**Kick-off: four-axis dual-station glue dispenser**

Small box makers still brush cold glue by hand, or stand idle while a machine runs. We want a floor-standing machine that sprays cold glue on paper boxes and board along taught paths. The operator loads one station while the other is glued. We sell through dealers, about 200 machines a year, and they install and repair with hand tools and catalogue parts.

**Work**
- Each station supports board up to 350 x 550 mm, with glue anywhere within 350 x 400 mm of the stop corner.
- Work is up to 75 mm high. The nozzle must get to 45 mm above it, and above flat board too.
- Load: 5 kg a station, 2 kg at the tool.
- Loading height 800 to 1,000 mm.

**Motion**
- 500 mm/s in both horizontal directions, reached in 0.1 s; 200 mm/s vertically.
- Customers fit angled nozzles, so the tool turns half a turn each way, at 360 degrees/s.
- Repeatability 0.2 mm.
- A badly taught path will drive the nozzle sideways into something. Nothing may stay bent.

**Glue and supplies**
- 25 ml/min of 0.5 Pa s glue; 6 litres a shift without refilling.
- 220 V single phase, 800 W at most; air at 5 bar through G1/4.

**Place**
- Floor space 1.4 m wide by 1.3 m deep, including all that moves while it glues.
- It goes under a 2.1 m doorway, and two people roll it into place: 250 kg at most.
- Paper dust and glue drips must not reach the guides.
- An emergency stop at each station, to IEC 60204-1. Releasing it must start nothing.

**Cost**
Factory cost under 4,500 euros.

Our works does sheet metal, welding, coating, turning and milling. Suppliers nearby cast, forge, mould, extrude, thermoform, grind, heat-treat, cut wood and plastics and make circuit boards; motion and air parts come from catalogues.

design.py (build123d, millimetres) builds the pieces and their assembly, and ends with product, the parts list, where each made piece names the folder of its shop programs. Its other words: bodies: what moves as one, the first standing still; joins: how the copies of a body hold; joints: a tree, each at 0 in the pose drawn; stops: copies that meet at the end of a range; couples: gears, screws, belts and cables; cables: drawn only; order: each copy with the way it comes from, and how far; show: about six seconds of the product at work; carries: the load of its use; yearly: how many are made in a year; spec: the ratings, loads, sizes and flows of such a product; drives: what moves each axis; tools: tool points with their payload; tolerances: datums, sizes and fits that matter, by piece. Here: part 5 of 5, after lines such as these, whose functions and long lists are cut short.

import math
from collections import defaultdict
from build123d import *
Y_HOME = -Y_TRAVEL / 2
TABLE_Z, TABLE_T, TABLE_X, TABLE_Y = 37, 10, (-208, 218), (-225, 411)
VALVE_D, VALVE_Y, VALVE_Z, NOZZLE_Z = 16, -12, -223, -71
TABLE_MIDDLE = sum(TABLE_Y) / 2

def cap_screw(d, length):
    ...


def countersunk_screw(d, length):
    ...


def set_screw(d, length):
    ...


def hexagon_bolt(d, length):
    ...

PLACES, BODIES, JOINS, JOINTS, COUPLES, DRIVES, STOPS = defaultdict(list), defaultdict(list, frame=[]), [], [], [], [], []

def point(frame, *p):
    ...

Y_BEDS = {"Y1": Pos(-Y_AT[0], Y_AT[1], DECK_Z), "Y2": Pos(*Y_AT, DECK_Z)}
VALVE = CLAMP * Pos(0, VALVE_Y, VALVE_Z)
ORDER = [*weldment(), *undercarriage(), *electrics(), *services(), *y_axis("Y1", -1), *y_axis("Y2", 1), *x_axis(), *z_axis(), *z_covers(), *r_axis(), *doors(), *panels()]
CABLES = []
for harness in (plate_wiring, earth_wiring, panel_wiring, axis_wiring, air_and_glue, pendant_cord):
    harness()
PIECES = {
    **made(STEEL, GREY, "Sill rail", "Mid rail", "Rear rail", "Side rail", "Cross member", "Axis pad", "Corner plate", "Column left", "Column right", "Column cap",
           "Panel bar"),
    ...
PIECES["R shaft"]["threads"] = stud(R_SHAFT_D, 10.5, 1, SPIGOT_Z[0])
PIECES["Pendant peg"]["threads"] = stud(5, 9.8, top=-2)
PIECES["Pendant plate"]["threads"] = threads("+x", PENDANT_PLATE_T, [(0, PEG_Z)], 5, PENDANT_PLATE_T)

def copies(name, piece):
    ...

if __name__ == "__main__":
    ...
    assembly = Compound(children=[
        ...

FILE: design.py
        *copies("Cap screw M3x35", cap_screw(3, 35)),  # Cap screw M3x35
        *copies("Cap screw M4x12", cap_screw(4, 12)),  # Cap screw M4x12
        *copies("Cap screw M4x16", cap_screw(4, 16)),  # Cap screw M4x16
        *copies("Cap screw M4x20", cap_screw(4, 20)),  # Cap screw M4x20
        *copies("Cap screw M4x40", cap_screw(4, 40)),  # Cap screw M4x40
        *copies("Cap screw M4x80", cap_screw(4, 80)),  # Cap screw M4x80
        *copies("Cap screw M5x18", cap_screw(5, 18)),  # Cap screw M5x18
        *copies("Cap screw M6x14", cap_screw(6, 14)),  # Cap screw M6x14
        *copies("Cap screw M8x20", cap_screw(8, 20)),  # Cap screw M8x20
        *copies("Countersunk screw M3x16", countersunk_screw(3, 16)),  # Countersunk screw M3x16
        *copies("Countersunk screw M4x16", countersunk_screw(4, 16)),  # Countersunk screw M4x16
        *copies("Countersunk screw M4x20", countersunk_screw(4, 20)),  # Countersunk screw M4x20
        *copies("Countersunk screw M6x20", countersunk_screw(6, 20)),  # Countersunk screw M6x20
        *copies("Hexagon bolt M8x12", hexagon_bolt(8, 12)),  # Hexagon bolt M8x12
        *copies("Set screw M4x5", set_screw(4, 5)),  # Set screw M4x5
        *copies("Set screw M4x8", set_screw(4, 8)),  # Set screw M4x8
    ])

product = {
    "name": "Four-axis dual-station glue dispensing robot",
    "yearly": 200,
    "pieces": PIECES,
    "bodies": dict(BODIES),
    "joins": JOINS,
    "joints": JOINTS,
    "stops": STOPS,
    "couples": COUPLES,
    "drives": DRIVES,
    "tools": [{"on": "Air cap-1", "at": point(VALVE, 0, 0, NOZZLE_Z), "payload_kg": 2},
              *({"on": table, "at": point(bed, 0, Y_HOME + TABLE_MIDDLE, TABLE_Z + TABLE_T), "payload_kg": 5} for table, bed in zip(("Table left-1", "Table right-1"), Y_BEDS.values()))],
    "carries": [{"on": ["Table left-1"], "newtons": 50}, {"on": ["Table right-1"], "newtons": 50}],
    # 220 V, 4 A: cord, gland, terminal row, breaker, rocker switch, terminal row; from there to the control supply, and through the contactor to the motor supply.
    # Earth: from the terminal row to the stud in the control box, which is welded to the frame, and to the rear panel; the control panel and each door have a wire to a post; all on masked metal.
    # 48 V, 12.5 A from the motor supply: five drivers of 6 A peak, each with a motor lead (4 A) and a screened encoder lead to X, Y1, Y2, Z or R; pulses, enable and alarm share a cable to the controller.
    # 24 V, 2.5 A from the control supply: controller and pendant, safety relay, interface board and fan.
    # Interface board: inputs for the five home sensors; outputs for the needle and atomising solenoids and the Z brake. Those on the head share one multicore in the chain.
    # Stop: both buttons lie in series on both channels of the safety relay. Its three contacts drop the contactor, the board's load supply and the controller's stop input:
    # the pulses end, the program is given up, the valve shuts and the brake closes.
    # Reset: releasing a stop button does nothing. The relay closes only when the left panel button, in series with the contactor's mirror contact, is pressed and let go;
    # the controller then keeps its outputs off until homing is asked for, and after that waits for a start button. Start, purge and pause go to the controller.
    # Brake: the controller's signal passes the Z driver's brake contact, which closes only while the motor is powered and holds.
    "cables": CABLES,
    "order": ORDER,
    "show": [{"move": {"X": 90, "Y1": 220, "Z": 80}, "seconds": 0.7}, {"move": {"Y1": 440}, "seconds": 0.7}, {"move": {"X": 320, "R": 90}, "seconds": 0.7},
             {"move": {"Y1": 220, "R": 180, "Y2": 220}, "seconds": 0.7}, {"move": {"Z": 10, "X": 530, "R": 0, "Y1": 0}, "seconds": 0.8}, {"move": {"Z": 80, "Y2": 440}, "seconds": 0.7},
             {"move": {"X": 760, "R": -90}, "seconds": 0.7}, {"move": {"Z": 0, "R": 0, "Y2": 0, "X": 0}, "seconds": 2.3}],
    "tolerances": {"together": [["X core", "Column cap"], ["Y bed", "Axis pad"]]},
    "spec": {"grams": 170000, "volts": 220, "watts": 800},
}
